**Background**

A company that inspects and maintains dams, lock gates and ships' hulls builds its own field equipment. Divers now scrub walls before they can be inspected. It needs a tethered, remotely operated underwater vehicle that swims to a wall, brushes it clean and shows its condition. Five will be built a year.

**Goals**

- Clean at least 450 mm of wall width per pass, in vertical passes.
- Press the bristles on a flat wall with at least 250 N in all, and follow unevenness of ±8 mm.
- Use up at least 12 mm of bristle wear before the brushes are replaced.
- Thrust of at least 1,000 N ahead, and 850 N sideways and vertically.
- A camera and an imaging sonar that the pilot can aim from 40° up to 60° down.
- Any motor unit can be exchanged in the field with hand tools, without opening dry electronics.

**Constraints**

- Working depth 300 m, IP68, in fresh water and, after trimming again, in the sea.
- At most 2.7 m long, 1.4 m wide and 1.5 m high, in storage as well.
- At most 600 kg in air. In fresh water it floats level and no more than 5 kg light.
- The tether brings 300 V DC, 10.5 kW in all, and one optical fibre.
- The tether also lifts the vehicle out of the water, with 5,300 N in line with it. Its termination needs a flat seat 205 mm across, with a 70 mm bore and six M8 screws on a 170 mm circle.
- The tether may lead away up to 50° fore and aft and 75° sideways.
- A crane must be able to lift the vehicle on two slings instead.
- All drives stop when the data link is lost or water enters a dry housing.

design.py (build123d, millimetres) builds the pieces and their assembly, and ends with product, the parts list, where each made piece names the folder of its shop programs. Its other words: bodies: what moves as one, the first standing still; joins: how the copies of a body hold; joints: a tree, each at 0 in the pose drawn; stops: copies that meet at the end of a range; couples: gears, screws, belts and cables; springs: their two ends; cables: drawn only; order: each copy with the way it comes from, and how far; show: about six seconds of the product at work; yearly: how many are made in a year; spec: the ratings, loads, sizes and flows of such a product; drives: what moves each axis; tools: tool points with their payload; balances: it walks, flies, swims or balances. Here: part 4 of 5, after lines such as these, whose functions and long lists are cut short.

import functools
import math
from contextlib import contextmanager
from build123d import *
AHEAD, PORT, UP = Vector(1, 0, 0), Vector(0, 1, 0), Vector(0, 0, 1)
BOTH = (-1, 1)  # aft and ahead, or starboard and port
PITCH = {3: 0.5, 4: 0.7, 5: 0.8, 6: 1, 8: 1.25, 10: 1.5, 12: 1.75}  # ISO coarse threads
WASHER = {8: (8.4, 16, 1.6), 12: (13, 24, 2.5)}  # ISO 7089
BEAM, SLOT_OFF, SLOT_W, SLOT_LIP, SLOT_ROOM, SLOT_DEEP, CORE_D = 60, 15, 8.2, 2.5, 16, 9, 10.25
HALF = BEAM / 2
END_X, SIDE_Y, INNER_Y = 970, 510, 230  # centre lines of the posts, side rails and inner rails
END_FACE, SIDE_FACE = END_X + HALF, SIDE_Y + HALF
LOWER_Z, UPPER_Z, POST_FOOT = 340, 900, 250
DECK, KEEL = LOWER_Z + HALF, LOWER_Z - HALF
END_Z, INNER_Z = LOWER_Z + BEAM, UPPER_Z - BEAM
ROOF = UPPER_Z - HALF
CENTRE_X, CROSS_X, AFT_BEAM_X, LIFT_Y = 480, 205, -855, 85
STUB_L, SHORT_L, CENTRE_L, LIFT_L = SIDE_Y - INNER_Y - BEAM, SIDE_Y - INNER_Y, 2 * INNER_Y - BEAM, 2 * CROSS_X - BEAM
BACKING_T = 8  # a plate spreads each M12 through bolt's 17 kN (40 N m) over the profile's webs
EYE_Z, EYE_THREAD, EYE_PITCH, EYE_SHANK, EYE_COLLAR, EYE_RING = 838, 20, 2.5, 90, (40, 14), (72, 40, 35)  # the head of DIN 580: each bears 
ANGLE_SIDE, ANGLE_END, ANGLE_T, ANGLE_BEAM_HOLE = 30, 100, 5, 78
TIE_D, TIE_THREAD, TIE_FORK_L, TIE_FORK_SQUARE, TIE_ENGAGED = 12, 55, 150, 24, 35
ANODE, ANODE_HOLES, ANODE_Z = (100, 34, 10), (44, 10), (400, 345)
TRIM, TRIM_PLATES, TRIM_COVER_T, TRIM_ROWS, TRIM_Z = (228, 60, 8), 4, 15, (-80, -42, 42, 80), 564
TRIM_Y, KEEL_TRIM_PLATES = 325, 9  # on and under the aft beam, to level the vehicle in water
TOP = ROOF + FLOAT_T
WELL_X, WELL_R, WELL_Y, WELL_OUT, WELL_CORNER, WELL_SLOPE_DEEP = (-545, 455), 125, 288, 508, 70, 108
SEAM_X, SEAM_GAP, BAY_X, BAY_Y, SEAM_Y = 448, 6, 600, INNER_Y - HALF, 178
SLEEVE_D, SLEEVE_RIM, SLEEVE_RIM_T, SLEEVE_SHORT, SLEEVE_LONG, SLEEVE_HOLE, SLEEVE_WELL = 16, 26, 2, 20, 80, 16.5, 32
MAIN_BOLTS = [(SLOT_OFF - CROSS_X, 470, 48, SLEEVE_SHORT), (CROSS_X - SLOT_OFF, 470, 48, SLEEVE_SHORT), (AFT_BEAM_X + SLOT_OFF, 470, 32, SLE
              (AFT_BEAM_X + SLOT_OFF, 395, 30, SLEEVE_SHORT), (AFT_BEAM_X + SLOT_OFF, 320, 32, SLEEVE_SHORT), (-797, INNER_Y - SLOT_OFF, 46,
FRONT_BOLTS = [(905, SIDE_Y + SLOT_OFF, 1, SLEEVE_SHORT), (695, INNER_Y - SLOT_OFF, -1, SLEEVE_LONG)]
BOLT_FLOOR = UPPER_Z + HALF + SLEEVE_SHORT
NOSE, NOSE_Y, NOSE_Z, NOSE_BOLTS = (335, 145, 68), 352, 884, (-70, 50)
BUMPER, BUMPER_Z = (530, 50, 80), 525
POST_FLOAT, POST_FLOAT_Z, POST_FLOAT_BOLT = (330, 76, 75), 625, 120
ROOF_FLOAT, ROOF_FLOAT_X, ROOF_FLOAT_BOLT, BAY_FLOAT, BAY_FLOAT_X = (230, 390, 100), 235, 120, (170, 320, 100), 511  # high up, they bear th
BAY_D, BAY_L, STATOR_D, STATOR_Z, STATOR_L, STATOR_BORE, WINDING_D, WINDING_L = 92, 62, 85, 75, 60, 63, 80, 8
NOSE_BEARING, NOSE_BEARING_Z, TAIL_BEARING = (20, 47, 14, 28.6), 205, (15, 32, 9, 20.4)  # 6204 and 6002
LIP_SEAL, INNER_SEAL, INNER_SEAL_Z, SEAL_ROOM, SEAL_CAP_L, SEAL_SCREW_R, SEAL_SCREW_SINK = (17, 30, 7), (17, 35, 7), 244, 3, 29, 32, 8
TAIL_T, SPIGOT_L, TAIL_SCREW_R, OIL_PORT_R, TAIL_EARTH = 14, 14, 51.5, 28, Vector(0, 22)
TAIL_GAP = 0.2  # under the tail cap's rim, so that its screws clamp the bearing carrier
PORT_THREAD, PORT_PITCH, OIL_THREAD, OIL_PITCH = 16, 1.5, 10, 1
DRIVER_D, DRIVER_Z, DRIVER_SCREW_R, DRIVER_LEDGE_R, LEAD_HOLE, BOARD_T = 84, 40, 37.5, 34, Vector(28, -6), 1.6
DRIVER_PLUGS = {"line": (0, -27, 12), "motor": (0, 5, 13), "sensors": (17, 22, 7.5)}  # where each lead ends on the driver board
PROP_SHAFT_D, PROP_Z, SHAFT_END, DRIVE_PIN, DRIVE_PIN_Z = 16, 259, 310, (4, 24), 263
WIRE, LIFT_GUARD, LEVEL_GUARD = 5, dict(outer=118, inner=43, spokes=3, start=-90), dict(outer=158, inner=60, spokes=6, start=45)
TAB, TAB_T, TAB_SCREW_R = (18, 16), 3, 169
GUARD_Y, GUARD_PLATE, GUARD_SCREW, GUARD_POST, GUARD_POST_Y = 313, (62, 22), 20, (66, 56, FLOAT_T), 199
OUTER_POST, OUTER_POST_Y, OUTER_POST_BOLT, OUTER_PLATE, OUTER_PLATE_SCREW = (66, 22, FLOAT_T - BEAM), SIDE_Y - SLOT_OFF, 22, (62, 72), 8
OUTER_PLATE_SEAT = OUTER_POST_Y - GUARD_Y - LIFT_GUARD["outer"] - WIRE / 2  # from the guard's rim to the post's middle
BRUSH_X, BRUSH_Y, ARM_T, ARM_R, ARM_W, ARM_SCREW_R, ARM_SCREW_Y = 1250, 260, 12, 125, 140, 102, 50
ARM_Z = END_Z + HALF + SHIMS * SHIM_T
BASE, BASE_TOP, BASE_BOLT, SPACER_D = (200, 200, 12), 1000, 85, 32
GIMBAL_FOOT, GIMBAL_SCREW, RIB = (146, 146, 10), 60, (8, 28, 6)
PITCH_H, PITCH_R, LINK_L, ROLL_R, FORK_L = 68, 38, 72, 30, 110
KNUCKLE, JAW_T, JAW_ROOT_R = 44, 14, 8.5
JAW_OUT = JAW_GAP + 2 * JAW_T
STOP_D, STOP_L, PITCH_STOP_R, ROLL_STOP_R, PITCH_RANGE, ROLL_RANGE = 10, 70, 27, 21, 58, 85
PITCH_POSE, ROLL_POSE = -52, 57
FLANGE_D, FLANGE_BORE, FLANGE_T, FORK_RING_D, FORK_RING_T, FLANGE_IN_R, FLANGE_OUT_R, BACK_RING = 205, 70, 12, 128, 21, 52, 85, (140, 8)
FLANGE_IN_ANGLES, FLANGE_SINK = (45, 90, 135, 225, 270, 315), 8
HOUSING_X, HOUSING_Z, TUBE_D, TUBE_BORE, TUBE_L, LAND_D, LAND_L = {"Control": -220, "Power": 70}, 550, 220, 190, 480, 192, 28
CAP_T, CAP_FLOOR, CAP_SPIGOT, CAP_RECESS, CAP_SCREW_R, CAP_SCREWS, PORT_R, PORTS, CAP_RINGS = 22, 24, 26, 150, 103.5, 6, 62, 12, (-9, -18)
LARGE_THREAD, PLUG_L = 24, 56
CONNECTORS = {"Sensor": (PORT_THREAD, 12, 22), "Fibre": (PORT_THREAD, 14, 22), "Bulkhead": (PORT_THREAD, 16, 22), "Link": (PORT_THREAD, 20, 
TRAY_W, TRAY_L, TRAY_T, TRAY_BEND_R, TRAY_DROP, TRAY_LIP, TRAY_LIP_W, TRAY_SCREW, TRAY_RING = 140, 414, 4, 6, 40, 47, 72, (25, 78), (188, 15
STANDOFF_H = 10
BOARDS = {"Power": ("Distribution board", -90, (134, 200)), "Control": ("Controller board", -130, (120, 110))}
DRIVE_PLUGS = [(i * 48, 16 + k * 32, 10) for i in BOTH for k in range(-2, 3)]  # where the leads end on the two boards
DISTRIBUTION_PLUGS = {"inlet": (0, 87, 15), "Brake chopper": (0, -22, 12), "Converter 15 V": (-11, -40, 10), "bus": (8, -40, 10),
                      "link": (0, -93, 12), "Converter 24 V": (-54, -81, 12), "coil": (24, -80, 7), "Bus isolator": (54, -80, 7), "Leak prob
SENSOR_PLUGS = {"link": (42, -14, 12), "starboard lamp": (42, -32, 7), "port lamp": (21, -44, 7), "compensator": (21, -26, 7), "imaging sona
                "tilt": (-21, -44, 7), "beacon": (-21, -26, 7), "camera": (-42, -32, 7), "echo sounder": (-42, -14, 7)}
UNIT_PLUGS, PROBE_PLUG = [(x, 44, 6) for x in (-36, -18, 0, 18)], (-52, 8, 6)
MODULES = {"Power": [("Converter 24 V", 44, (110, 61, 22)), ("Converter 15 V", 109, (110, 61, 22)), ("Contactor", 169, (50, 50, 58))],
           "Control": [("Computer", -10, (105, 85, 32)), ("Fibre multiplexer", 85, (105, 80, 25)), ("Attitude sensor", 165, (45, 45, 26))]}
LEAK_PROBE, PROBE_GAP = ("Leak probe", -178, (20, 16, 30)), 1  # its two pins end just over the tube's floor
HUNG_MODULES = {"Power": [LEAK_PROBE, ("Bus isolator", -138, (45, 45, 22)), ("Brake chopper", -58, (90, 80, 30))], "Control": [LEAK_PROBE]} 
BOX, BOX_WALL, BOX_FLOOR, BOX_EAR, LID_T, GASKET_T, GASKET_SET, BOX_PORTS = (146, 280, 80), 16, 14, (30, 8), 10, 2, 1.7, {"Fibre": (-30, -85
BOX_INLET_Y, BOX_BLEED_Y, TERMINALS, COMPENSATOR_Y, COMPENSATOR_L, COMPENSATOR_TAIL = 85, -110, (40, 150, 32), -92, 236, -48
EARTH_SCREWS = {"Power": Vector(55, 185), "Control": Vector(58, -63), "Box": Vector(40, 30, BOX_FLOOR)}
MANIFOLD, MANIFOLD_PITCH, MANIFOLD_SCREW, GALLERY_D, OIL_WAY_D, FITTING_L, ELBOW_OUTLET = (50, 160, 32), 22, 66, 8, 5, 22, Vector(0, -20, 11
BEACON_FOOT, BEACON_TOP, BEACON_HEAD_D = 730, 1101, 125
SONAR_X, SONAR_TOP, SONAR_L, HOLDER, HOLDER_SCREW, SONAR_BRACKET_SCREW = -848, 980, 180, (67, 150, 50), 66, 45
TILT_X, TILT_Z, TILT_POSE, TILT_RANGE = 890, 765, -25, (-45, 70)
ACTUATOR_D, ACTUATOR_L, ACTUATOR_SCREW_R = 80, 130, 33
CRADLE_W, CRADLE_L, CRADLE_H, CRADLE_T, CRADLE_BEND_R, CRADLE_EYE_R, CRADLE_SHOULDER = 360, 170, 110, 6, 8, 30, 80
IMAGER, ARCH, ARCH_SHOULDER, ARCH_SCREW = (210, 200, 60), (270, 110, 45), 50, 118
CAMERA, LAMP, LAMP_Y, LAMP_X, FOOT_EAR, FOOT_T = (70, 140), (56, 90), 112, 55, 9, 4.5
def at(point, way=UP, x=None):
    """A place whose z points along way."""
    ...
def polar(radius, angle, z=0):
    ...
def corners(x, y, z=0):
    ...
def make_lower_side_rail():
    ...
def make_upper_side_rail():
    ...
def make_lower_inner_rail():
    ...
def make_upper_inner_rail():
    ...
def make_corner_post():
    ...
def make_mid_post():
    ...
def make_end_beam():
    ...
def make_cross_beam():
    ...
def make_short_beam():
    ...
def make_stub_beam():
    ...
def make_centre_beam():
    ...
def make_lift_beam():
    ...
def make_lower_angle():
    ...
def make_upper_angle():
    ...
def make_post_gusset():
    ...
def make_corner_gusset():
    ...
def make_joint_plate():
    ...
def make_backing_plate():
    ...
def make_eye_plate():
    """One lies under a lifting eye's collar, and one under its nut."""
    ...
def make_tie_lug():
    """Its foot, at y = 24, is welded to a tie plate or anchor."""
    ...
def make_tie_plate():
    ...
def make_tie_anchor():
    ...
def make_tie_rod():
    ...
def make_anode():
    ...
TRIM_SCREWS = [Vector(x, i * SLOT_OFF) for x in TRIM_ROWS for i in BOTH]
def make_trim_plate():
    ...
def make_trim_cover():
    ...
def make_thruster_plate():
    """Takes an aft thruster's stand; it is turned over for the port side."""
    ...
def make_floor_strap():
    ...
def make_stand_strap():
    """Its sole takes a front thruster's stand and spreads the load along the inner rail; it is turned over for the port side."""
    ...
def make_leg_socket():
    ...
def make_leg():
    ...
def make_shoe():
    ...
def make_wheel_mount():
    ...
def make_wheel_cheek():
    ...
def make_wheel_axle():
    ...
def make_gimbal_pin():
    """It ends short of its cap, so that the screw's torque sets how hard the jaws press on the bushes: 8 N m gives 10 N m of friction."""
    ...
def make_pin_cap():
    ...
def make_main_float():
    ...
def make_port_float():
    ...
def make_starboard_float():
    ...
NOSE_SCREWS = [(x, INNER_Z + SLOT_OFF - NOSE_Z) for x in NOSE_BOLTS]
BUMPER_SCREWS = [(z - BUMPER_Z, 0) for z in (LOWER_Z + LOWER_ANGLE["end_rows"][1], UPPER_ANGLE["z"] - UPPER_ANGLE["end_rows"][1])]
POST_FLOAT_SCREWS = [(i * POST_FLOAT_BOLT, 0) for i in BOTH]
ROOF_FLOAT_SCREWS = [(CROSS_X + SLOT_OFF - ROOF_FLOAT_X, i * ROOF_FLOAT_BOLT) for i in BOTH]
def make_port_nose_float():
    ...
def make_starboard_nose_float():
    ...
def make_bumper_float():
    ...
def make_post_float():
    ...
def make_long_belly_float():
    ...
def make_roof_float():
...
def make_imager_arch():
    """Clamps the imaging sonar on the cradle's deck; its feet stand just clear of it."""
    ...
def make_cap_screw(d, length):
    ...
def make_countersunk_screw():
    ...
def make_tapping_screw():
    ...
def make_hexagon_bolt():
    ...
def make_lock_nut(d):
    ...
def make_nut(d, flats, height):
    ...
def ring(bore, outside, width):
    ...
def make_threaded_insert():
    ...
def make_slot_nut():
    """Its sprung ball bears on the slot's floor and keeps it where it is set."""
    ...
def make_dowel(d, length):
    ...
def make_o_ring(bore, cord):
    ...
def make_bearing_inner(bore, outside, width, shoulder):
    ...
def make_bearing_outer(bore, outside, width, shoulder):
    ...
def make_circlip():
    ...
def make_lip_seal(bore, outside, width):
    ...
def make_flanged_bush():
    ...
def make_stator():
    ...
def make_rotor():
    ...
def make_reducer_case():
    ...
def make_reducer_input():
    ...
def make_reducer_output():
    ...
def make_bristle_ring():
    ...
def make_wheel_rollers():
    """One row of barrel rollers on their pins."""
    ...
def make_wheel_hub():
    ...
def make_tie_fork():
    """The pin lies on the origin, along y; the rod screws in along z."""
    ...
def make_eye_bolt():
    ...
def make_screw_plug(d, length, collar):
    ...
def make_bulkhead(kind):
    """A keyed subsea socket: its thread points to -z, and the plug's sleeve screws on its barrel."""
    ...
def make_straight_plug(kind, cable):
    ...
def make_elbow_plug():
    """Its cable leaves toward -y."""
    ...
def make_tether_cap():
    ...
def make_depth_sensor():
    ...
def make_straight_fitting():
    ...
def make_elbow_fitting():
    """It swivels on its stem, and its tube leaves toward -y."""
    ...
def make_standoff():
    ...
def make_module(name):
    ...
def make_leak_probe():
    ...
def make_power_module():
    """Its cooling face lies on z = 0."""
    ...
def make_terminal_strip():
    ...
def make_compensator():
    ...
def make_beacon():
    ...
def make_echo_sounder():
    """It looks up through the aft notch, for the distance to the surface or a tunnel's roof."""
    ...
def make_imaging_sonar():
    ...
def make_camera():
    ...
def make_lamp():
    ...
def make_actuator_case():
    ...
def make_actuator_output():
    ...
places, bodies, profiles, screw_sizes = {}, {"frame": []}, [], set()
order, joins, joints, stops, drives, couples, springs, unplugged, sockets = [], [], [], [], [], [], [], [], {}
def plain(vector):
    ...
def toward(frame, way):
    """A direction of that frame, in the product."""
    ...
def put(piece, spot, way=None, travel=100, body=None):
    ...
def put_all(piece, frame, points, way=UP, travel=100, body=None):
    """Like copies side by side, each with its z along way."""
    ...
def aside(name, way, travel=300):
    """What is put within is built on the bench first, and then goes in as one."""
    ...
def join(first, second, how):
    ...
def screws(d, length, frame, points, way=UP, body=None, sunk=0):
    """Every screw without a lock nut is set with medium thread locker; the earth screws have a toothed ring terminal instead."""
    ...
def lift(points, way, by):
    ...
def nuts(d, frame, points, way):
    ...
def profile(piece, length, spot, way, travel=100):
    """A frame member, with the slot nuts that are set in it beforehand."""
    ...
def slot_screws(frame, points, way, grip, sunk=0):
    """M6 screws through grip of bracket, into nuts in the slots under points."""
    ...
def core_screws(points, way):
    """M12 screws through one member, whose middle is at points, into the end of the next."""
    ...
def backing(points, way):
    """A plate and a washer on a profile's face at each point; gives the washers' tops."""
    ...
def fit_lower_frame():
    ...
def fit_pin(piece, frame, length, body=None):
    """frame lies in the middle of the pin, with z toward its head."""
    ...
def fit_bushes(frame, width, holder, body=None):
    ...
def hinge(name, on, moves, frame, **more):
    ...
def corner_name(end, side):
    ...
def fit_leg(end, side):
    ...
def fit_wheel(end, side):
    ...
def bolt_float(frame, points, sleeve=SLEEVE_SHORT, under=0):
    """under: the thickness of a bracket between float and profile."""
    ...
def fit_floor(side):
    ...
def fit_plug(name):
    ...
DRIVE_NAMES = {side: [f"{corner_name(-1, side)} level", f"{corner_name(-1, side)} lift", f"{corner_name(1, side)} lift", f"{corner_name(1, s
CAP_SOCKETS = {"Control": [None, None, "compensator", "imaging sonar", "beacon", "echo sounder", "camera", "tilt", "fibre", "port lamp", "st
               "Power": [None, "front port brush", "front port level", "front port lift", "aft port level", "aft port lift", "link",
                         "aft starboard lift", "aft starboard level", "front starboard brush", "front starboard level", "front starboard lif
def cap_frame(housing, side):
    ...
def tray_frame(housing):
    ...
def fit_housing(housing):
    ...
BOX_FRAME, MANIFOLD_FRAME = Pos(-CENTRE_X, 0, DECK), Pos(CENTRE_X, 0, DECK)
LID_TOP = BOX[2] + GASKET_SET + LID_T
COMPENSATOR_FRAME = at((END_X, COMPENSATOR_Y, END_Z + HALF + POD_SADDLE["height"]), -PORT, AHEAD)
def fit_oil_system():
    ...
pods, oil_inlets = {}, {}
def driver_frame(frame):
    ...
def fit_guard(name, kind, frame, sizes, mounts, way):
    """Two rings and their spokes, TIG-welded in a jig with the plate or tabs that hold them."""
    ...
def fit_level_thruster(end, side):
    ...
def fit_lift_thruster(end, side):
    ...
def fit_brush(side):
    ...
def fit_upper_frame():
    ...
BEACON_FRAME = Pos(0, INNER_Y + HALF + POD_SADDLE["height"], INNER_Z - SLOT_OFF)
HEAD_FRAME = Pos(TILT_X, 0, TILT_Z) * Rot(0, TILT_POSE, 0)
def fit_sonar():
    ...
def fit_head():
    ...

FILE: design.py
def fit_top_floats():
    roof = Pos(0, 0, ROOF)
    for x in WELL_X:
        for side in BOTH:
            post = Pos(x, side * GUARD_POST_Y, ROOF) * Rot(0, 0, 90 - 90 * side)
            put("Guard post", post, travel=160)
            slot_screws(post, GUARD_POST_SCREWS, -PORT, GUARD_POST_GRIP)
            outer_post = Pos(x, side * OUTER_POST_Y, ROOF + BEAM)
            put("Outer guard post", outer_post)
            slot_screws(outer_post, OUTER_POST_SCREWS, UP, GUARD_POST_GRIP, OUTER_POST[2] - GUARD_POST_GRIP)
    for piece, bolts in (("Main float", [(x, side * y, sleeve) for x, y, d, sleeve in MAIN_BOLTS for side in BOTH]),
                         ("Starboard float", [(x, -y, sleeve) for x, y, opens, sleeve in FRONT_BOLTS]), ("Port float", [(x, y, sleeve) for x, y, opens, sleeve in FRONT_BOLTS])):
        put(piece, roof, travel=260)
        for length in (SLEEVE_SHORT, SLEEVE_LONG):
            bolt_float(Pos(0, 0, BOLT_FLOOR - length), [(x, y) for x, y, sleeve in bolts if sleeve == length], length)
    join(put("Bay float", at((BAY_FLOAT_X, 0, ROOF), -UP, AHEAD)), "Main float-1", "glue")
    hung = at((ROOF_FLOAT_X, 0, ROOF), -UP, AHEAD)
    put("Roof float", hung)
    bolt_float(hung, ROOF_FLOAT_SCREWS)
    for end in BOTH:  # a lift guard keeps the tether out but is no handhold: midway between its posts 70 N bends it
        for side in BOTH:
            frame = Pos(WELL_X[end > 0], side * GUARD_Y, TOP) * Rot(0, 0, 90 - 90 * side)
            plate = frame * Pos(0, GUARD_PLATE_Y - GUARD_Y, 0)
            outer_plate = frame * Pos(0, LIFT_GUARD["outer"] + WIRE / 2, 0)
            fit_guard(corner_name(end, side) + " lift", "Lift", frame * Pos(0, 0, WIRE / 2), LIFT_GUARD, [("Guard plate", plate), ("Outer guard plate", outer_plate)], UP)
            screws(6, 16, plate, [(i * GUARD_SCREW, 0, TAB_T) for i in BOTH])
            screws(6, 16, outer_plate, [(i * OUTER_PLATE_SCREW, OUTER_PLATE_SEAT, TAB_T) for i in BOTH])


def fit_trim(frame, rows, count=TRIM_PLATES, covered=False):
    for k in range(count):
        put("Trim cover" if covered and k == count - 1 else "Trim plate", frame * Pos(0, 0, k * TRIM[2]), travel=40)
    slot_screws(frame, [p for p in TRIM_SCREWS if p.X in rows], UP, count * TRIM[2])


def fit_outside():
    for side in BOTH:
        out = PORT * side
        nose = at((END_FACE, side * NOSE_Y, NOSE_Z), AHEAD, PORT)
        put("Port nose float" if side > 0 else "Starboard nose float", nose)
        bolt_float(nose, [(side * x, y) for x, y in NOSE_SCREWS])
        bumper = at((END_FACE + ANGLE_T, side * (SIDE_Y + SLOT_OFF), BUMPER_Z), AHEAD, UP)
        put("Bumper float", bumper, out)
        bolt_float(bumper, BUMPER_SCREWS, under=ANGLE_T)
        post = at((END_X - HALF, side * (SIDE_Y + SLOT_OFF), POST_FLOAT_Z), -AHEAD, UP)
        put("Post float", post, out)
        bolt_float(post, POST_FLOAT_SCREWS)
        anodes = [at((0, side * SIDE_FACE, ANODE_Z[0]), out, AHEAD)]
        for end in BOTH:
            fit_trim(at((end * END_X, side * SIDE_FACE, TRIM_Z), out, UP), TRIM_ROWS, 1, covered=True)  # only the cover, to spare the tether
            anodes.append(at((end * (END_X - SLOT_OFF), side * SIDE_FACE, ANODE_Z[1]), out, UP))
        for frame in anodes:
            put("Anode", frame)
            slot_screws(frame, [(i * SLOT_OFF, 0, 0) for i in BOTH], UP, ANODE[2] - 4)


def fit_gimbal_base():
    with aside("gimbal base", UP, 200):
        for side in BOTH:
            profile("Lift beam", LIFT_L, Pos(0, side * LIFT_Y, UPPER_Z), UP)
        put_all("Backing plate", Pos(), corners(BASE_BOLT, LIFT_Y, UPPER_Z + HALF))
        put_all("Base spacer", Pos(), corners(BASE_BOLT, LIFT_Y, UPPER_Z + HALF + BACKING_T))
        put("Base plate", Pos(0, 0, BASE_TOP - BASE[2]))
        put_all("Hexagon bolt", Pos(), corners(BASE_BOLT, LIFT_Y, BASE_TOP), travel=170)
        nuts(12, Pos(), backing(corners(BASE_BOLT, LIFT_Y, ROOF), -UP), -UP)
    for end in BOTH:
        core_screws([(end * CROSS_X, side * LIFT_Y, UPPER_Z) for side in BOTH], AHEAD * end)


def fit_gimbal():
    foot = Pos(0, 0, BASE_TOP)
    pivot = foot * Pos(0, 0, PITCH_H)
    link = pivot * Rot(0, PITCH_POSE, 0)
    fork = link * Pos(0, 0, LINK_L) * Rot(ROLL_POSE, 0, 0)
    knuckle, body = put("Gimbal foot", foot), None
    screws(10, 22, foot, corners(GIMBAL_SCREW, GIMBAL_SCREW, GIMBAL_FOOT[2]))
    for name, piece, frame, still, axis, stop_r, swing, pose, more in (
            ("tether pitch", "Gimbal link", link, pivot, PORT, PITCH_STOP_R, PITCH_RANGE, PITCH_POSE, {}),
            ("tether roll", "Gimbal fork", fork, link * Pos(0, 0, LINK_L), AHEAD, ROLL_STOP_R, ROLL_RANGE, ROLL_POSE, {"after": {"tether pitch": -PITCH_POSE}})):
        pin = still * at((0, 0, 0), axis)
        bushes = fit_bushes(pin, KNUCKLE, knuckle, body)
        jaw = put(piece, frame, body=name)
        fit_pin("Gimbal pin", pin * Rot(180 * (axis == PORT), 0, 0), JAW_OUT, name)
        dowel = put("Stop dowel", frame * at(UP * stop_r - axis * STOP_L / 2, axis), body=name)
        join(dowel, jaw, "press")  # m6 in H7, and the holes' mouths are staked over its ends
        hinge(name, body or "frame", name, pin, range=[-swing - pose, swing - pose], holds_by=[bushes[0], jaw], **more)
        stops.extend({"joint": name, "at": i * swing - pose, "between": [dowel, knuckle]} for i in BOTH)
        knuckle, body = jaw, name
    flange = fork * Pos(0, 0, FORK_L)
    with aside("tether flange", toward(flange, UP), 60):
        put("Tether flange", flange, body=body)
        put("Flange ring", flange * Pos(0, 0, -BACK_RING[1]), toward(flange, -UP), body=body)
        screws(8, 12, flange, lift(FLANGE_SCREWS, UP, FLANGE_T - FLANGE_SINK), UP, body)
    put_all("Countersunk screw", flange, [polar(FLANGE_IN_R, a, FLANGE_T) for a in FLANGE_IN_ANGLES], UP, 35, body)


def fit_all():
    four = [(end, side) for end in BOTH for side in BOTH]
    fit_lower_frame()
    for end, side in four:
        fit_leg(end, side)
        fit_wheel(end, side)
    for side in BOTH:
        fit_floor(side)
        fit_trim(at((-END_FACE, side * TRIM_Y, END_Z), -AHEAD, PORT), TRIM_ROWS[::3])
        fit_brush(side)
    fit_trim(at((-END_X, 0, DECK), -UP, PORT), TRIM_ROWS[::3], KEEL_TRIM_PLATES, covered=True)
    for housing in HOUSING_X:
        fit_housing(housing)
    fit_oil_system()
    for end, side in four:
        fit_level_thruster(end, side)
    fit_upper_frame()
    fit_gimbal_base()
    for end, side in four:
        fit_lift_thruster(end, side)
    fit_sonar()
    fit_head()
    while unplugged:
        fit_plug(unplugged[0])
    fit_top_floats()
    fit_outside()
    fit_gimbal()
    for spot, length, slid_in, steps in profiles:
        if not slid_in:
            steps.pop()


fit_all()


# ---------------------------------------------------------------- cables

# Rails. 300 V DC, 35 A, behind a 40 A breaker and an insulation monitor at the surface: tether socket, terminal strip, supply cable, contactor, distribution board, and through a 6.3 A fuse each to the ten drivers.
#   The board's 940 uF and the brake chopper hold it under 350 V when a drive brakes, and each driver measures it. The tether's tail and plug pass through the main float's aft notch.
#   Both converters have their own input fuse and hang on the contactor's supply side, so that the controller is up before it closes the contactor.
#   24 V, 12 A, isolated: 24 V converter, distribution board, link cable, controller board, and through a fuse each to the sonar, sounder, camera, lamps, beacon, tilt actuator, compensator and the control housing's units.
#   Only the bus isolator and the run line's optocoupler cross from the 24 V side to the 300 V side.
#   15 V, 6 A, on the 300 V's minus: 15 V converter, distribution board, and through a fuse and a diode each to the drivers' gate supplies; each board makes its own 3.3 V.
# Each of the four lift, four level and two brush motors has its driver in its pod, on one 12 mm cable: 300 V (3.5 A, 6 A peak), minus, 15 V, RS-485 pair, run and earth. Pair and run branch off through fusible resistors.
#   The driver's motor lead carries the three phases (8.5 A, 11 A peak), its sensor lead the Hall sensors and the thermistor. No axis has a brake.
#   The power module's 37 W go through the bearing carrier and the housing to the sea, at about 0.6 K/W.
# The sensors, the lamps, the compensator's level sensor and the tilt actuator with its encoder each have an 8 mm cable to the controller board: 24 V, 0 V and a data pair.
#   The fibre passes optical connectors in the box lid and the end cap, and ends at the multiplexer. The link cable carries 24 V, 0 V, leak, RS-485 pair, run and earth.
# Earth goes to a screw in the junction box, on each tray and in each pod; threads and screw seats are left bare of anodising. A tray's screw takes the earth pins of all its sockets; one lead is drawn
# The stop button at the surface cuts the tether's supply. The controller board drops the contactor's coil and the drivers' run line when the link is lost, either housing's leak probe is wet, or the compensator runs low.
# Oil: the compensator keeps the 6.5 l in the pods, reducers and box 0.3 bar over the sea, through the manifold and a 6 mm tube to each.
#   Each is bled where it is highest: a lift pod at its seal cap, a level pod on top of its housing, a brush pod at its tail cap, the box at its lid.
cables = []
DRIVE_CABLE, SENSOR_CABLE, SUPPLY_CABLE, LEAD, EARTH_LEAD, OIL_TUBE, BEND = 12, 8, 16, 4, 2, 6, 3.05  # diameters, and the bend radius in diameters
FLOOR_RUN, SLACK_X, SLACK_Z, HANK_X, HANK_Y, HANK_Z, HANK_PITCH = 390, -335, 405, 185, (255, 405), (410, 790), 14
ARM_RUN, CROSSING_Z, CROSSING_X, SUPPLY_RUN = ARM_Z + ARM_T + 18, 677, 135, Vector(0, -440, 402)


def lay(d, *way, head=0, finish="black rubber"):
    """A cable through these corners, each rounded; the first head of them move with the sensor head."""
    way = [Vector(p) for p in way]
    runs = [(b - a).normalized() for a, b in zip(way, way[1:])]
    body = lambda k: "head" if k < head else "frame"
    through = [(0, way[0], runs[0])]
    for k, (before, after) in enumerate(zip(runs, runs[1:]), 1):
        tangent = BEND * d * math.tan(math.radians(before.get_angle(after)) / 2)
        through += [(k, way[k] - before * tangent, before), (k, way[k] + after * tangent, after)]
    through.append((len(runs), way[-1], runs[-1]))
    through = [b for a, b in zip([None, *through], through) if a is None or (b[1] - a[1]).dot(b[2]) > 0.5]
    cables.append({"d": d, "finish": finish, "through": [[body(k), [round(v, 1) for v in p], plain(run)] for k, p, run in through]})


def points(frame, *spots):
    return [(frame * Pos(p)).position for p in spots]


def leaving(socket, run):
    """Where the cable leaves that socket's plug, and the end of a straight run from there."""
    plug, frame = sockets[socket]
    return points(frame, (0, -34, 28.5), (0, -34 - run, 28.5)) if plug == "Elbow plug" else points(frame, (0, 0, PLUG_L), (0, 0, PLUG_L + run))


def hank(x, y, z_in, z_out, turns=2):
    """Spare cable, hung in loops under the starboard upper inner rail."""
    (inner, outer), (low, high) = HANK_Y, HANK_Z
    loop = [(inner, low), (inner, high), (outer, high), (outer, low)] * turns + [(inner, low), (inner, high)]
    loop = [(y, z_in), (y, low), *loop, (y, high), (y, z_out)]
    return [(x + HANK_PITCH * k / 4, -y, z) for k, (y, z) in enumerate(loop)]


def lay_drive_cables(side):
    """Those of the port drives cross over the power housing."""
    aft_level, aft_lift, front_lift, front_level, brush = DRIVE_NAMES[side]
    turn = BEND * DRIVE_CABLE + 1
    for name, y, z, lead_in in ((aft_level, 275, FLOOR_RUN, 110), (aft_lift, 292, FLOOR_RUN + 14, 70)):
        start, (end, bend) = leaving(("Power", name), turn), leaving(name, 70)
        x, drop = start[1].X, -side * start[1].Y
        crossing = [(x, -drop, CROSSING_Z), (x, drop, CROSSING_Z)] if side > 0 else []
        lay(DRIVE_CABLE, *start, *crossing, (x, drop, z), (x - 90, side * y, z), (bend.X + lead_in, side * y, z), (bend.X, bend.Y, z), bend, end)
    for k, name in enumerate((brush, front_level, front_lift)):
        start, end = leaving(("Power", name), turn), leaving(name, 45)
        lane, inboard = CROSSING_X - k * (DRIVE_CABLE + 3), side * (60, 80, -start[1].Y)[k]
        if side < 0:
            way = hank(HANK_X + k * 3.3 * HANK_PITCH, -start[1].Y, start[1].Z, 610 + 28 * k)
            y, z = way[-1][1:]
            way += [(340 + 20 * k, y, z), (340 + 20 * k, inboard, z)] if name != front_lift else [(400, y, z)]
        else:
            way = [(lane, start[1].Y, CROSSING_Z), (lane, inboard, CROSSING_Z), (360, inboard, CROSSING_Z)]
        onward = {brush: [(520, inboard, ARM_RUN), (880, inboard, ARM_RUN), (880, side * BRUSH_Y, ARM_RUN), (1080, side * BRUSH_Y, ARM_RUN)], front_level: [(760, inboard, end[1].Z)], front_lift: []}[name]
        lay(DRIVE_CABLE, *start, *way, *onward, *end[::-1])


def lay_sensor_cables():
    turn, axis = BEND * SENSOR_CABLE + 1, Vector(TILT_X, 0, TILT_Z)
    camera_z, lamp_z, lamp_x = CRADLE_H - CRADLE_T - CAMERA[0] / 2 - 8, CRADLE_H - CRADLE_T - LAMP[0] / 2 - 8, LAMP_X - LAMP[1] / 2 - 18
    to_axis = lambda x, y, z, back, height: points(HEAD_FRAME, (x, y, z), (back, y, z), (back, y, height), (0, y, height))
    from_head = {"port lamp": (to_axis(lamp_x, LAMP_Y, lamp_z, -55, 0), 163), "starboard lamp": (to_axis(lamp_x, -LAMP_Y, lamp_z, -55, 0), -163),
                 "camera": (to_axis(-CAMERA[1] / 2 - 18, 0, camera_z, -116, 10), -70), "imaging sonar": (to_axis(-IMAGER[0] / 2 - 20, 0, CRADLE_H + IMAGER[2] / 2, -152, -4), 70)}
    for k, name in enumerate(("fibre", "port lamp", "starboard lamp", "tilt", "camera", "echo sounder", "beacon", "imaging sonar", "compensator")):
        start, z = leaving(("Control", name), turn + 10 * k), 680 + 10 * k
        x, y = start[1].X, start[1].Y
        slack = [(SLACK_X, y, z), (SLACK_X, y, SLACK_Z), (x, y, SLACK_Z), *start[::-1]]
        if name in from_head:  # twists along the tilt axis
            on_head, end = from_head[name]
            lay(SENSOR_CABLE, *on_head, axis + PORT * end, (TILT_X - 130, end, z), (560, 0, z), (SLACK_X, 0, z), *slack, head=len(on_head))
        elif name == "tilt":
            tail = -BAY_Y - ACTUATOR_L - 18
            lay(SENSOR_CABLE, (TILT_X, tail, TILT_Z), (TILT_X, tail - turn, TILT_Z), (TILT_X, tail - turn, z), (TILT_X - 90, -BAY_Y - 20, z), (560, -40, z), (400, 0, z), (SLACK_X, 0, z), *slack)
        elif name == "beacon":
            foot = Vector(0, BEACON_FRAME.position.Y, BEACON_FOOT - 20)
            lay(SENSOR_CABLE, foot, foot - UP * turn, foot - UP * turn - AHEAD * 130, (SLACK_X, 150, z), *slack)
        elif name == "fibre":
            plug = leaving(("Box", name), 0)[0]
            lay(SENSOR_CABLE, plug, (plug.X, plug.Y, z), (SLACK_X, plug.Y, z), *slack)
        elif name == "compensator":
            tail, bend = points(COMPENSATOR_FRAME, (0, 0, COMPENSATOR_TAIL), (0, 0, COMPENSATOR_Y))
            lay(SENSOR_CABLE, tail, bend, (520, 30, bend.Z), (300, 30, z), (200, 0, z), (SLACK_X, 0, z), *slack)
        else:
            lay(SENSOR_CABLE, (SONAR_X, 0, SONAR_TOP - SONAR_L - 20), (SONAR_X, 0, z), (SLACK_X, 0, z), *slack)


def lay_trunks():
    start, end = leaving(("Control", "link"), 62), leaving(("Power", "link"), 62)
    lay(DRIVE_CABLE, *start, (start[1].X, start[1].Y, SLACK_Z), (end[1].X, end[1].Y, SLACK_Z), *end[::-1])
    start, end = leaving(("Box", "supply"), 90), leaving(("Power", "supply"), 0)[0]
    lay(SUPPLY_CABLE, *start, SUPPLY_RUN + AHEAD * start[1].X, SUPPLY_RUN + AHEAD * end.X, (end.X, SUPPLY_RUN.Y, end.Z), end)


def lay_oil_tubes():
    turn, run = BEND * OIL_TUBE + 1, DECK + MANIFOLD[2] / 2
    tube = lambda *way: lay(OIL_TUBE, *way, finish="black plastic")
    outlet = lambda way, k=0: points(MANIFOLD_FRAME, manifold_port(way, k) + way * FITTING_L)[0]
    inlet = lambda name, length=turn: points(oil_inlets[name], ELBOW_OUTLET - PORT * length, ELBOW_OUTLET)
    bend, end = points(COMPENSATOR_FRAME, (0, 0, COMPENSATOR_L + turn), (0, 0, COMPENSATOR_L))
    tube(outlet(AHEAD), (860, 0, run), (860, -120, run + 30), (900, bend.Y, run + 30), bend, end)
    bend, end = points(BOX_FRAME, (0, BOX_INLET_Y, LID_TOP + FITTING_L + turn), (0, BOX_INLET_Y, LID_TOP + FITTING_L))
    tube(outlet(-AHEAD), (-385, 0, run), (-385, BOX_INLET_Y, bend.Z), bend, end)
    for side in BOTH:
        aft_level, aft_lift, front_lift, front_level, brush = DRIVE_NAMES[side]
        for name, k, x, y in ((aft_level, 1, -370, 248), (aft_lift, 2, -352, 258)):
            start, (bend, end) = outlet(-AHEAD, side * k), inlet(name, 40)
            tube(start, (x, start.Y, run), (x, side * y, run - 6), (bend.X + 40, side * y, run - 6), (bend.X, bend.Y, run - 6), bend, end)
        start, (bend, end) = outlet(PORT * side), inlet(front_lift)
        tube(start, start + PORT * side * turn, (end.X, side * 200, run), (end.X, side * 420, run), bend, end)
        start, (bend, end) = outlet(AHEAD, side), inlet(front_level)
        tube(start, (640, start.Y, run), (780, start.Y, bend.Z), bend, end)
        start, (bend, end) = outlet(AHEAD, 2 * side), inlet(brush)
        tube(start, (800, start.Y, run), (904, start.Y, end.Z), (904, end.Y, end.Z), bend, end)


def bridge(d, frame, start, end, height, finish="red plastic"):
    """A lead that rises from one terminal and comes down on another."""
    lay(d, *points(frame, start, (*start[:2], height), (*end[:2], height), end), finish=finish)


def lay_earth(frame, terminal, screw, height):
    bridge(EARTH_LEAD, frame, terminal, tuple(screw + UP * 4), height, "green plastic")


def lay_pod_leads(frame, cap):
    board, socket = driver_frame(frame), DRIVER_Z + TAIL_GAP + TAIL_T - 16
    lay_earth(cap, (0, 6, 16 - TAIL_T), TAIL_EARTH, 11)
    line, motor, sensors = (DRIVER_PLUGS[name] for name in ("line", "motor", "sensors"))
    lay(LEAD, *points(board, (0, 0, socket), (0, 0, 25), (*line[:2], 25), line), finish="red plastic")
    for d, plug, off in ((LEAD, motor, -1.7), (3, sensors, 2)):
        hole = LEAD_HOLE + PORT * off
        winding = hole.normalized() * (STATOR_BORE / 2 + 1) + UP * (DRIVER_Z - STATOR_Z + WINDING_L - 3)
        lay(d, *points(board, plug, (*plug[:2], 25.5), hole + UP * 25.5, hole + UP * (DRIVER_Z - BAY_L - 3), winding), finish="red plastic")


def lay_hung_lead(frame, unit, plug, side):
    """From the side of a unit under the tray, round the tray's edge, to its plug on the board."""
    name, y, size = unit
    x, y, z, height = side * (TRAY_W / 2 + 8), y + math.copysign(size[1] / 2 - 8, plug[1] - y), -TRAY_T - 10, plug[2] + 14
    lay(3, *points(frame, (side * size[0] / 2, y, z), (x, y, z), (x, y, height), (*plug[:2], height), plug), finish="red plastic")


def lay_housing_leads(housing):
    frame, (piece, board_y, size) = tray_frame(housing), BOARDS[housing]
    on_board = lambda p: (p[0], board_y + p[1], STANDOFF_H + BOARD_T + p[2])
    units = {name: (lambda x, along=0, y=y, size=size: (x, y + along, size[2])) for name, y, size in MODULES[housing]}
    if housing == "Power":
        plugs, ports = {name: on_board(plug) for name, plug in DISTRIBUTION_PLUGS.items()}, dict(zip(CAP_SOCKETS[housing], CAP_PORTS))
        ends = {name: on_board(plug) for name, plug in zip(sorted(DRIVE_NAMES[-1] + DRIVE_NAMES[1], key=lambda name: (ports[name].X > 0, ports[name].Y)), DRIVE_PLUGS)}
        ends.update(supply=units["Contactor"](-14), link=plugs["link"])
        bridge(6, frame, units["Contactor"](14), plugs["inlet"], 80)
        bridge(LEAD, frame, units["Contactor"](21), plugs["coil"], 86)
        for k, name in enumerate(("Converter 24 V", "Converter 15 V")):
            bridge(LEAD, frame, units["Contactor"](-14, -18 + 9 * k), units[name](30), 72 + 5 * k)
            bridge(LEAD, frame, units[name](-30 - 10 * k), plugs[name], 48 + 26 * k)
        probe, isolator, chopper = HUNG_MODULES[housing]
        for unit, plug, side in ((probe, "Leak probe", 1), (isolator, "Bus isolator", 1), (isolator, "bus", -1), (chopper, "Brake chopper", 1)):
            lay_hung_lead(frame, unit, plugs[plug], side)
    else:
        ends = {name: on_board(plug) for name, plug in SENSOR_PLUGS.items()}
        ends.update(fibre=units["Fibre multiplexer"](30), depth=on_board(UNIT_PLUGS[-1]))
        for k, (name, plug) in enumerate(zip(units, UNIT_PLUGS)):
            bridge(LEAD, frame, units[name](plug[0]), on_board(plug), 48)
        bridge(LEAD, frame, units["Computer"](40), units["Fibre multiplexer"](40), 48)
        lay_hung_lead(frame, LEAK_PROBE, on_board(PROBE_PLUG), -1)
    start, bend = points(frame.inverse() * sockets[housing, "supply" if housing == "Power" else "link"][1], (0, 6, -16), (0, 6, -45))
    screw = EARTH_SCREWS[housing]
    lay(EARTH_LEAD, *points(frame, start, bend, (screw.X, screw.Y, max(bend.Z, 40)), screw + UP * 4), finish="green plastic")
    for k, name in enumerate(ends):
        spot = cap_frame(housing, -1) * Pos(0, 0, CAP_T) if name == "depth" else sockets[housing, name][1]
        start, bend = points(frame.inverse() * spot, (0, 0, -16), (0, 0, -37))
        x, y, z = ends[name]
        height = max(bend.Z, z + 24) + 5 * (k % 3)
        rise = [(0.6 * bend.X, bend.Y, height)] if height > bend.Z + 24 else []
        lay(LEAD, *points(frame, start, bend, *rise, (x * min(1, 38 / abs(x or 1)), y, height), (x, y, z)), finish="red plastic")


for side in BOTH:
    lay_drive_cables(side)
lay_sensor_cables()
lay_trunks()
lay_oil_tubes()
lay_earth(BOX_FRAME, (16, 0, BOX_FLOOR + TERMINALS[2]), EARTH_SCREWS["Box"], 56)
for pod in pods.values():
    lay_pod_leads(*pod)
for housing in HOUSING_X:
    lay_housing_leads(housing)
for x, y in BOX_PORTS.values():
    strip, under_lid = BOX_FLOOR + TERMINALS[2], LID_TOP - 16
    lay(6, *points(BOX_FRAME, (x / 7, 0, under_lid), (x / 7, -4, under_lid - 10), (x / 3, -30, strip)), finish="red plastic")
    lay(6, *points(BOX_FRAME, (x / 3, -60, strip), (0.9 * x, y + 4, under_lid - 10), (x, y, under_lid)), finish="red plastic")

if __name__ == "__main__":
    copies = lambda name, piece: [spot * piece for spot in places[name]]
    assembly = Compound(children=[
        *copies("Lower inner rail", make_lower_inner_rail()),  # Lower inner rail
        *copies("Centre beam", make_centre_beam()),  # Centre beam
        *copies("Stub beam", make_stub_beam()),  # Stub beam
        *copies("Lower side rail", make_lower_side_rail()),  # Lower side rail
        *copies("Joint plate", make_joint_plate()),  # Joint plate
        *copies("Backing plate", make_backing_plate()),  # Backing plate
        *copies("Slot nut", make_slot_nut()),  # Slot nut
        *copies("Corner post", make_corner_post()),  # Corner post

        *copies("End beam", make_end_beam()),  # End beam
        *copies("Lower angle", make_lower_angle()),  # Lower angle
        *copies("Corner gusset", make_corner_gusset()),  # Corner gusset
        *copies("Leg socket", make_leg_socket()),  # Leg socket
        *copies("Leg", make_leg()),  # Leg
        *copies("Shoe", make_shoe()),  # Shoe
        *copies("Wheel mount", make_wheel_mount()),  # Wheel mount
        *copies("Wheel cheek", make_wheel_cheek()),  # Wheel cheek
        *copies("Wheel hub", make_wheel_hub()),  # Wheel hub
        *copies("Wheel rollers", make_wheel_rollers()),  # Wheel rollers
        *copies("Flanged bush", make_flanged_bush()),  # Flanged bush
        *copies("Wheel axle", make_wheel_axle()),  # Wheel axle
        *copies("Pin cap", make_pin_cap()),  # Pin cap
        *copies("Long belly float", make_long_belly_float()),  # Long belly float
        *copies("Short sleeve", make_short_sleeve()),  # Short sleeve
        *copies("Short belly float", make_short_belly_float()),  # Short belly float
        *copies("Roof float", make_roof_float()),  # Roof float
        *copies("Bay float", make_bay_float()),  # Bay float
        *copies("Aft floor float", make_aft_floor_float()),  # Aft floor float
        *copies("Middle floor float", make_middle_floor_float()),  # Middle floor float
        *copies("Corner floor float", make_corner_floor_float()),  # Corner floor float
        *copies("Tie plate", make_tie_plate()),  # Tie plate
        *copies("Tie lug", make_tie_lug()),  # Tie lug
        *copies("Thruster plate", make_thruster_plate()),  # Thruster plate
        *copies("Floor strap", make_floor_strap()),  # Floor strap
        *copies("Stand strap", make_stand_strap()),  # Stand strap
        *copies("Trim plate", make_trim_plate()),  # Trim plate
        *copies("Arm shim", make_arm_shim()),  # Arm shim
        *copies("Brush shroud", make_brush_shroud()),  # Brush shroud
        *copies("Threaded insert", make_threaded_insert()),  # Threaded insert
        *copies("Pod housing", make_pod_housing()),  # Pod housing
        *copies("Stator", make_stator()),  # Stator
        *copies("Nose bearing inner", make_bearing_inner(*NOSE_BEARING)),  # Nose bearing inner
        *copies("Nose bearing outer", make_bearing_outer(*NOSE_BEARING)),  # Nose bearing outer
        *copies("Input shaft", make_input_shaft()),  # Input shaft
        *copies("Rotor", make_rotor()),  # Rotor
        *copies("Tail bearing inner", make_bearing_inner(*TAIL_BEARING)),  # Tail bearing inner
        *copies("Tail bearing outer", make_bearing_outer(*TAIL_BEARING)),  # Tail bearing outer
        *copies("Circlip", make_circlip()),  # Circlip
        *copies("Bearing carrier", make_bearing_carrier()),  # Bearing carrier
        *copies("Power module", make_power_module()),  # Power module
        *copies("Driver board", make_driver_board()),  # Driver board
        *copies("Tail cap", make_tail_cap()),  # Tail cap
        *copies("Tail O-ring", make_o_ring(*TAIL_RING)),  # Tail O-ring
        *copies("Oil plug", make_screw_plug(OIL_THREAD, 8, 14)),  # Oil plug
        *copies("Elbow fitting", make_elbow_fitting()),  # Elbow fitting
        *copies("Bulkhead socket", make_bulkhead("Bulkhead")),  # Bulkhead socket
        *copies("Reducer case", make_reducer_case()),  # Reducer case
        *copies("Reducer input", make_reducer_input()),  # Reducer input
        *copies("Reducer output", make_reducer_output()),  # Reducer output
        *copies("Seal O-ring", make_o_ring(*SEAL_RING)),  # Seal O-ring
        *copies("Brush arm", make_brush_arm()),  # Brush arm
        *copies("Brush disc", make_brush_disc()),  # Brush disc
        *copies("Brush hub", make_brush_hub()),  # Brush hub
        *copies("Brush spring", make_brush_spring()),  # Brush spring
        *copies("Spring plate", make_spring_plate()),  # Spring plate
        *copies("Bristle ring", make_bristle_ring()),  # Bristle ring
        *copies("Trim cover", make_trim_cover()),  # Trim cover
        *copies("Housing saddle", make_housing_saddle()),  # Housing saddle
        *copies("Housing tube", make_housing_tube()),  # Housing tube
        *copies("End cap", make_end_cap()),  # End cap
        *copies("Blind cap", make_blind_cap()),  # Blind cap
        *copies("Sensor socket", make_bulkhead("Sensor")),  # Sensor socket
        *copies("Fibre socket", make_bulkhead("Fibre")),  # Fibre socket
        *copies("Link socket", make_bulkhead("Link")),  # Link socket
        *copies("Supply socket", make_bulkhead("Supply")),  # Supply socket
        *copies("Cap O-ring", make_o_ring(*CAP_RING)),  # Cap O-ring
        *copies("Port plug", make_screw_plug(PORT_THREAD, 12, 21)),  # Port plug
        *copies("Control tray", make_control_tray()),  # Control tray
        *copies("Tray ring", make_tray_ring()),  # Tray ring
        *copies("Standoff", make_standoff()),  # Standoff
        *copies("Controller board", make_controller_board()),  # Controller board
        *copies("Computer", make_module("Computer")),  # Computer
        *copies("Fibre multiplexer", make_module("Fibre multiplexer")),  # Fibre multiplexer
        *copies("Attitude sensor", make_module("Attitude sensor")),  # Attitude sensor
        *copies("Depth sensor", make_depth_sensor()),  # Depth sensor
        *copies("Housing strap", make_housing_strap()),  # Housing strap
        *copies("Power tray", make_power_tray()),  # Power tray
        *copies("Distribution board", make_distribution_board()),  # Distribution board
        *copies("Converter 24 V", make_module("Converter 24 V")),  # Converter 24 V
        *copies("Converter 15 V", make_module("Converter 15 V")),  # Converter 15 V
        *copies("Contactor", make_module("Contactor")),  # Contactor
        *copies("Bus isolator", make_module("Bus isolator")),  # Bus isolator
        *copies("Brake chopper", make_module("Brake chopper")),  # Brake chopper
        *copies("Leak probe", make_leak_probe()),  # Leak probe
        *copies("Junction box", make_junction_box()),  # Junction box
        *copies("Terminal strip", make_terminal_strip()),  # Terminal strip
        *copies("Box gasket", make_box_gasket()),  # Box gasket
        *copies("Box lid", make_box_lid()),  # Box lid
        *copies("Tether socket", make_bulkhead("Tether")),  # Tether socket
        *copies("Tether cap", make_tether_cap()),  # Tether cap
        *copies("Straight fitting", make_straight_fitting()),  # Straight fitting
        *copies("Oil manifold", make_oil_manifold()),  # Oil manifold
        *copies("Pod saddle", make_pod_saddle()),  # Pod saddle
        *copies("Compensator", make_compensator()),  # Compensator
        *copies("Pod strap", make_pod_strap()),  # Pod strap
        *copies("Pod stand", make_pod_stand()),  # Pod stand
        *copies("Front stand", make_front_stand()),  # Front stand
        *copies("Duct hub", make_duct_hub()),  # Duct hub
        *copies("Level duct", make_level_duct()),  # Level duct
        *copies("Right level propeller", make_right_level_propeller()),  # Right level propeller
        *copies("Level outer ring", make_level_outer_ring()),  # Level outer ring
        *copies("Level spoke", make_level_spoke()),  # Level spoke
        *copies("Level inner ring", make_level_inner_ring()),  # Level inner ring
        *copies("Guard tab", make_guard_tab()),  # Guard tab
        *copies("Tapping screw", make_tapping_screw()),  # Tapping screw
        *copies("Elbow plug", make_elbow_plug()),  # Elbow plug
        *copies("Left level propeller", make_left_level_propeller()),  # Left level propeller
        *copies("Tie rod", make_tie_rod()),  # Tie rod
        *copies("Jam nut", make_nut(TIE_D, 18, 6)),  # Jam nut
        *copies("Tie fork", make_tie_fork()),  # Tie fork
        *copies("Mid post", make_mid_post()),  # Mid post
        *copies("Eye bolt", make_eye_bolt()),  # Eye bolt
        *copies("Eye plate", make_eye_plate()),  # Eye plate
        *copies("Eye nut", make_nut(EYE_THREAD, 30, 18)),  # Eye nut
        *copies("Upper side rail", make_upper_side_rail()),  # Upper side rail
        *copies("Post gusset", make_post_gusset()),  # Post gusset
        *copies("Short beam", make_short_beam()),  # Short beam
        *copies("Upper inner rail", make_upper_inner_rail()),  # Upper inner rail
        *copies("Lift bracket", make_lift_bracket()),  # Lift bracket
        *copies("Upper angle", make_upper_angle()),  # Upper angle
        *copies("Beacon", make_beacon()),  # Beacon
        *copies("Tie anchor", make_tie_anchor()),  # Tie anchor
        *copies("Cross beam", make_cross_beam()),  # Cross beam
        *copies("Lift beam", make_lift_beam()),  # Lift beam
        *copies("Propeller shaft", make_propeller_shaft()),  # Propeller shaft
        *copies("Seal cap", make_seal_cap()),  # Seal cap
        *copies("Lip seal", make_lip_seal(*LIP_SEAL)),  # Lip seal
        *copies("Inner lip seal", make_lip_seal(*INNER_SEAL)),  # Inner lip seal
        *copies("Bleed screw", make_screw_plug(5, 6, 8.5)),  # Bleed screw
        *copies("Drive pin", make_dowel(*DRIVE_PIN)),  # Drive pin
        *copies("Lift duct", make_lift_duct()),  # Lift duct
        *copies("Right lift propeller", make_right_lift_propeller()),  # Right lift propeller
        *copies("Left lift propeller", make_left_lift_propeller()),  # Left lift propeller
        *copies("Sonar bracket", make_sonar_bracket()),  # Sonar bracket
        *copies("Sonar holder", make_sonar_holder()),  # Sonar holder
        *copies("Echo sounder", make_echo_sounder()),  # Echo sounder
        *copies("Sonar clamp", make_sonar_clamp()),  # Sonar clamp
        *copies("Tilt hanger", make_tilt_hanger()),  # Tilt hanger
        *copies("Tilt actuator case", make_actuator_case()),  # Tilt actuator case
        *copies("Tilt actuator output", make_actuator_output()),  # Tilt actuator output
        *copies("Tilt bush", make_tilt_bush()),  # Tilt bush
        *copies("Tilt stub", make_tilt_stub()),  # Tilt stub
        *copies("Tilt cradle", make_tilt_cradle()),  # Tilt cradle
        *copies("Imaging sonar", make_imaging_sonar()),  # Imaging sonar
        *copies("Imager arch", make_imager_arch()),  # Imager arch
        *copies("Camera", make_camera()),  # Camera
        *copies("Lamp", make_lamp()),  # Lamp
        *copies("Straight plug", make_straight_plug("Bulkhead", DRIVE_CABLE)),  # Straight plug
        *copies("Sensor plug", make_straight_plug("Sensor", SENSOR_CABLE)),  # Sensor plug
        *copies("Fibre plug", make_straight_plug("Fibre", SENSOR_CABLE)),  # Fibre plug
        *copies("Link plug", make_straight_plug("Link", DRIVE_CABLE)),  # Link plug
        *copies("Supply plug", make_straight_plug("Supply", SUPPLY_CABLE)),  # Supply plug
        *copies("Guard post", make_guard_post()),  # Guard post
        *copies("Outer guard post", make_outer_guard_post()),  # Outer guard post
        *copies("Main float", make_main_float()),  # Main float
        *copies("Long sleeve", make_long_sleeve()),  # Long sleeve
        *copies("Starboard float", make_starboard_float()),  # Starboard float
        *copies("Port float", make_port_float()),  # Port float
        *copies("Lift outer ring", make_lift_outer_ring()),  # Lift outer ring
        *copies("Lift spoke", make_lift_spoke()),  # Lift spoke
        *copies("Lift inner ring", make_lift_inner_ring()),  # Lift inner ring
        *copies("Guard plate", make_guard_plate()),  # Guard plate
        *copies("Outer guard plate", make_outer_guard_plate()),  # Outer guard plate
        *copies("Starboard nose float", make_starboard_nose_float()),  # Starboard nose float
        *copies("Bumper float", make_bumper_float()),  # Bumper float
        *copies("Post float", make_post_float()),  # Post float
        *copies("Anode", make_anode()),  # Anode
        *copies("Port nose float", make_port_nose_float()),  # Port nose float
        *copies("Base spacer", make_base_spacer()),  # Base spacer
        *copies("Base plate", make_base_plate()),  # Base plate
        *copies("Hexagon bolt", make_hexagon_bolt()),  # Hexagon bolt
        *copies("Gimbal foot", make_gimbal_foot()),  # Gimbal foot
        *copies("Gimbal link", make_gimbal_link()),  # Gimbal link
        *copies("Gimbal pin", make_gimbal_pin()),  # Gimbal pin
        *copies("Stop dowel", make_dowel(STOP_D, STOP_L)),  # Stop dowel
        *copies("Gimbal fork", make_gimbal_fork()),  # Gimbal fork
        *copies("Tether flange", make_tether_flange()),  # Tether flange
        *copies("Flange ring", make_flange_ring()),  # Flange ring
        *copies("Countersunk screw", make_countersunk_screw()),  # Countersunk screw
        *copies("Cap screw M3x6", make_cap_screw(3, 6)),  # Cap screw M3x6
        *copies("Cap screw M3x8", make_cap_screw(3, 8)),  # Cap screw M3x8
        *copies("Cap screw M3x12", make_cap_screw(3, 12)),  # Cap screw M3x12
        *copies("Cap screw M4x6", make_cap_screw(4, 6)),  # Cap screw M4x6
        *copies("Cap screw M4x8", make_cap_screw(4, 8)),  # Cap screw M4x8
        *copies("Cap screw M5x10", make_cap_screw(5, 10)),  # Cap screw M5x10
        *copies("Cap screw M5x12", make_cap_screw(5, 12)),  # Cap screw M5x12
        *copies("Cap screw M5x14", make_cap_screw(5, 14)),  # Cap screw M5x14
        *copies("Cap screw M5x20", make_cap_screw(5, 20)),  # Cap screw M5x20
        *copies("Cap screw M5x30", make_cap_screw(5, 30)),  # Cap screw M5x30
        *copies("Cap screw M5x65", make_cap_screw(5, 65)),  # Cap screw M5x65
        *copies("Cap screw M5x70", make_cap_screw(5, 70)),  # Cap screw M5x70
        *copies("Cap screw M5x110", make_cap_screw(5, 110)),  # Cap screw M5x110
        *copies("Cap screw M6x10", make_cap_screw(6, 10)),  # Cap screw M6x10
        *copies("Cap screw M6x12", make_cap_screw(6, 12)),  # Cap screw M6x12
        *copies("Cap screw M6x14", make_cap_screw(6, 14)),  # Cap screw M6x14
        *copies("Cap screw M6x16", make_cap_screw(6, 16)),  # Cap screw M6x16
        *copies("Cap screw M6x20", make_cap_screw(6, 20)),  # Cap screw M6x20
        *copies("Cap screw M6x25", make_cap_screw(6, 25)),  # Cap screw M6x25
        *copies("Cap screw M6x30", make_cap_screw(6, 30)),  # Cap screw M6x30
        *copies("Cap screw M6x35", make_cap_screw(6, 35)),  # Cap screw M6x35
        *copies("Cap screw M6x40", make_cap_screw(6, 40)),  # Cap screw M6x40
        *copies("Cap screw M6x45", make_cap_screw(6, 45)),  # Cap screw M6x45
        *copies("Cap screw M6x50", make_cap_screw(6, 50)),  # Cap screw M6x50
        *copies("Cap screw M6x60", make_cap_screw(6, 60)),  # Cap screw M6x60
        *copies("Cap screw M6x80", make_cap_screw(6, 80)),  # Cap screw M6x80
        *copies("Cap screw M6x90", make_cap_screw(6, 90)),  # Cap screw M6x90
        *copies("Cap screw M8x10", make_cap_screw(8, 10)),  # Cap screw M8x10
        *copies("Cap screw M8x12", make_cap_screw(8, 12)),  # Cap screw M8x12
        *copies("Cap screw M8x16", make_cap_screw(8, 16)),  # Cap screw M8x16
        *copies("Cap screw M8x20", make_cap_screw(8, 20)),  # Cap screw M8x20
        *copies("Cap screw M8x25", make_cap_screw(8, 25)),  # Cap screw M8x25
        *copies("Cap screw M8x40", make_cap_screw(8, 40)),  # Cap screw M8x40
        *copies("Cap screw M8x50", make_cap_screw(8, 50)),  # Cap screw M8x50
        *copies("Cap screw M8x60", make_cap_screw(8, 60)),  # Cap screw M8x60
        *copies("Cap screw M8x75", make_cap_screw(8, 75)),  # Cap screw M8x75
        *copies("Cap screw M8x150", make_cap_screw(8, 150)),  # Cap screw M8x150
        *copies("Cap screw M10x22", make_cap_screw(10, 22)),  # Cap screw M10x22
        *copies("Cap screw M12x40", make_cap_screw(12, 40)),  # Cap screw M12x40
        *copies("Cap screw M12x65", make_cap_screw(12, 65)),  # Cap screw M12x65
        *copies("Cap screw M12x85", make_cap_screw(12, 85)),  # Cap screw M12x85
        *copies("Cap screw M12x90", make_cap_screw(12, 90)),  # Cap screw M12x90
        *copies("Cap screw M12x100", make_cap_screw(12, 100)),  # Cap screw M12x100
        *copies("Cap screw M12x130", make_cap_screw(12, 130)),  # Cap screw M12x130
        *copies("Lock nut M12", make_lock_nut(12)),  # Lock nut M12
        *copies("Washer M8", ring(*WASHER[8])),  # Washer M8
        *copies("Washer M12", ring(*WASHER[12])),  # Washer M12
    ])

BLACK, BRIGHT, STEEL, YELLOW = "black anodised", "aluminium", "stainless steel", "#f0c400 paint"
AL, AL_SHEET, AL_PROFILE, A4, POM = "aluminium 6061-T6", "aluminium 5052-H32", "aluminium 6063-T6", "stainless steel 316", "acetal (POM)"
MADE = [
    (AL_PROFILE, BLACK, ["Lower side rail", "Upper side rail", "Lower inner rail", "Upper inner rail", "Corner post", "Mid post", "End beam", "Cross beam", "Short beam", "Stub beam",
                         "Centre beam", "Lift beam", "Lower angle", "Upper angle"]),
    (AL, BLACK, ["Post gusset", "Corner gusset", "Joint plate", "Backing plate", "Leg socket", "Leg", "Wheel mount", "Wheel cheek", "Pod housing", "Seal cap", "Duct hub", "Pod saddle", "Pod stand", "Front stand", "Pod strap",
                 "Brush arm", "Arm shim", "Brush hub", "Oil manifold", "Tether flange", "Flange ring", "Housing tube", "End cap", "Blind cap", "Junction box", "Box lid", "Tilt hanger"]),
    (AL, BRIGHT, ["Bearing carrier", "Base plate", "Base spacer", "Gimbal foot", "Gimbal fork", "Short sleeve", "Long sleeve"]),
    (AL, "grey anodised", ["Tail cap"]),
    (AL, YELLOW, ["Gimbal link"]),
    (AL_SHEET, BLACK, ["Sonar bracket", "Tilt cradle"]),
    (AL_SHEET, BRIGHT, ["Power tray", "Control tray"]),
    (A4, STEEL, ["Tie plate", "Tie anchor", "Tie lug", "Tie rod", "Trim plate", "Trim cover", "Thruster plate", "Floor strap", "Wheel axle", "Gimbal pin", "Pin cap", "Propeller shaft", "Input shaft", "Lift bracket", "Tilt stub",
                 "Lift outer ring", "Lift inner ring", "Lift spoke", "Level outer ring", "Level inner ring", "Level spoke", "Guard plate", "Outer guard plate", "Guard tab", "Stand strap", "Eye plate", "Spring plate"]),
    ("stainless steel 304", STEEL, ["Brush spring"]),
    ("zinc", "zinc", ["Anode"]),
    ("foam", YELLOW, ["Main float", "Port float", "Starboard float", "Port nose float", "Starboard nose float", "Bumper float", "Post float", "Long belly float", "Short belly float",
                      "Corner floor float", "Aft floor float", "Middle floor float", "Roof float", "Bay float"]),
    (POM, "black plastic", ["Guard post", "Outer guard post", "Housing saddle", "Housing strap", "Tray ring", "Sonar holder", "Sonar clamp", "Imager arch", "Tilt bush"]),
    (POM, "#9a9c9e plastic", ["Brush disc"]),
    ("PA12", "#1c1c1e plastic", ["Lift duct", "Brush shroud"]),
    ("PA12", "#55565a plastic", ["Level duct"]),
    ("PA12", "#333436 plastic", ["Right lift propeller", "Left lift propeller", "Right level propeller", "Left level propeller"]),
    ("TPU", "#8a7a45 plastic", ["Shoe"]),
    ("rubber NBR", "black rubber", ["Box gasket"]),
    ("FR4", "green", ["Driver board", "Distribution board", "Controller board"]),
]


def thread(male, d, start, end, pitch=None):
    return {"male": male, "d": d, "pitch": pitch or PITCH[d], "from": plain(start), "to": plain(end)}


def tapped_holes(points, d, top, bottom):
    return [thread(False, d, p + UP * top, p + UP * bottom) for p in points]


def unit(name, material, finish, grams, *threads, **more):
    return {"bought": name, "material": material, "finish": finish, "grams": grams, **({"threads": list(threads)} if threads else {}), **more}


def standard(name):
    return {"bought": name, "material": A4, "finish": STEEL}


def port_thread(male, top, bottom, d=PORT_THREAD, pitch=PORT_PITCH):
    return thread(male, d, UP * top, UP * bottom, pitch)


def socket_unit(kind, rating, grams):
    d, barrel, flats = CONNECTORS[kind]
    return unit(f"subsea bulkhead socket M{d}x1.5 with O-ring, barrel M{barrel}, keyed, {rating}", A4, STEEL, grams, port_thread(True, 0, -16, d), port_thread(True, 20, 6, barrel))


def plug_unit(kind, rating, grams, form="straight"):
    barrel = CONNECTORS[kind][1]
    return unit(f"subsea {form} cable plug with locking sleeve M{barrel}, keyed, {rating}", "moulded polyurethane", "black plastic", grams, port_thread(False, 7, 20, barrel))


MOTOR = "frameless brushless motor 85 x 60, bore 30, 300 V 1 kW, 6.4 N m in oil, 3500 rpm at most, Hall sensors and thermistor"
REDUCER = "subsea planetary reducer 80 mm, 5:1, 40 N m rated, 80 N m peak, flooded with its motor's oil, with angular-contact output bearings and shaft seal"
ACTUATOR = "oil-filled subsea rotary actuator 80 mm, 24 V 30 W, 12 N m, with absolute encoder, RS-485"
OMNI_WHEEL = "heavy-duty two-row omni wheel 190 mm, 16 polyurethane rollers on 8 mm stainless pins, 150 kg rolling, 300 kg standing"
CONTACTS = {"Sensor": "4 ways, 60 V 3 A", "Fibre": "optical, one single-mode fibre", "Bulkhead": "8 ways, 600 V 5 A, 10 A peak", "Link": "8 ways, 300 V 13 A", "Supply": "2 poles and earth, 600 V 50 A"}
BOUGHT = {
    **{f"Cap screw M{d}x{length}": standard(f"ISO4762 M{d}x{length}") for d, length in screw_sizes},
    **{f"Washer M{d}": standard(f"ISO7089 M{d}") for d in (8, 12)},
    "Lock nut M12": standard("ISO7040 M12"),
    "Jam nut": standard("ISO4035 M12"),
    "Hexagon bolt": standard("ISO4017 M12x160"),
    "Eye nut": standard("ISO4032 M20"),
    "Countersunk screw": standard("ISO10642 M8x25"),
    "Tapping screw": standard("TAPPING 4.2x16"),
    "Stop dowel": standard("ISO2338 10x70"),
    "Drive pin": standard("ISO2338 4x24"),
    "Threaded insert": {"bought": "INSERT M6x12"},
    "Slot nut": unit("roll-in T-slot nut with sprung ball, for 30-series profile, slot 8, M6, A4", A4, STEEL, 8, thread(False, 6, UP * 1.2, UP * -5.8)),
    "Eye bolt": unit("long-shank eye bolt M20 x 90, head to DIN 580, 1200 kg along and 600 kg across the shank, A4", A4, STEEL, 590, thread(True, EYE_THREAD, UP * 0, UP * -EYE_SHANK, EYE_PITCH)),
    "Tie fork": unit("rigging fork terminal M12, 150 long, A4", A4, STEEL, 290, thread(False, 12, UP * TIE_FORK_L, UP * (TIE_FORK_L - TIE_THREAD))),
    "Standoff": unit("male-female hexagon standoff M3 x 10 + 6, brass", "brass C360", "nickel", 2, thread(True, 3, UP * 0, UP * -6), thread(False, 3, UP * STANDOFF_H, UP * 3)),
    "Flanged bush": unit("flanged plain bush 20 x 23 x 21.5, flange 30, plastic", "filled pa6 with solid lubricant", "dark grey plastic", 4),
    "Nose bearing inner": {"bought": "BEARING 6204"},
    "Nose bearing outer": {"bought": "BEARING 6204"},
    "Tail bearing inner": {"bought": "BEARING 6002"},
    "Tail bearing outer": {"bought": "BEARING 6002"},
    "Circlip": unit("shaft circlip DIN 471 20 x 1.2, groove 19 x 1.3", "spring steel", "blackened steel", 1.3),
    "Lip seal": unit("rotary shaft seal 17 x 30 x 7, type A, nbr", "rubber", "black rubber", 7),
    "Inner lip seal": unit("rotary shaft seal 17 x 35 x 7, type A, nbr", "rubber", "black rubber", 9),
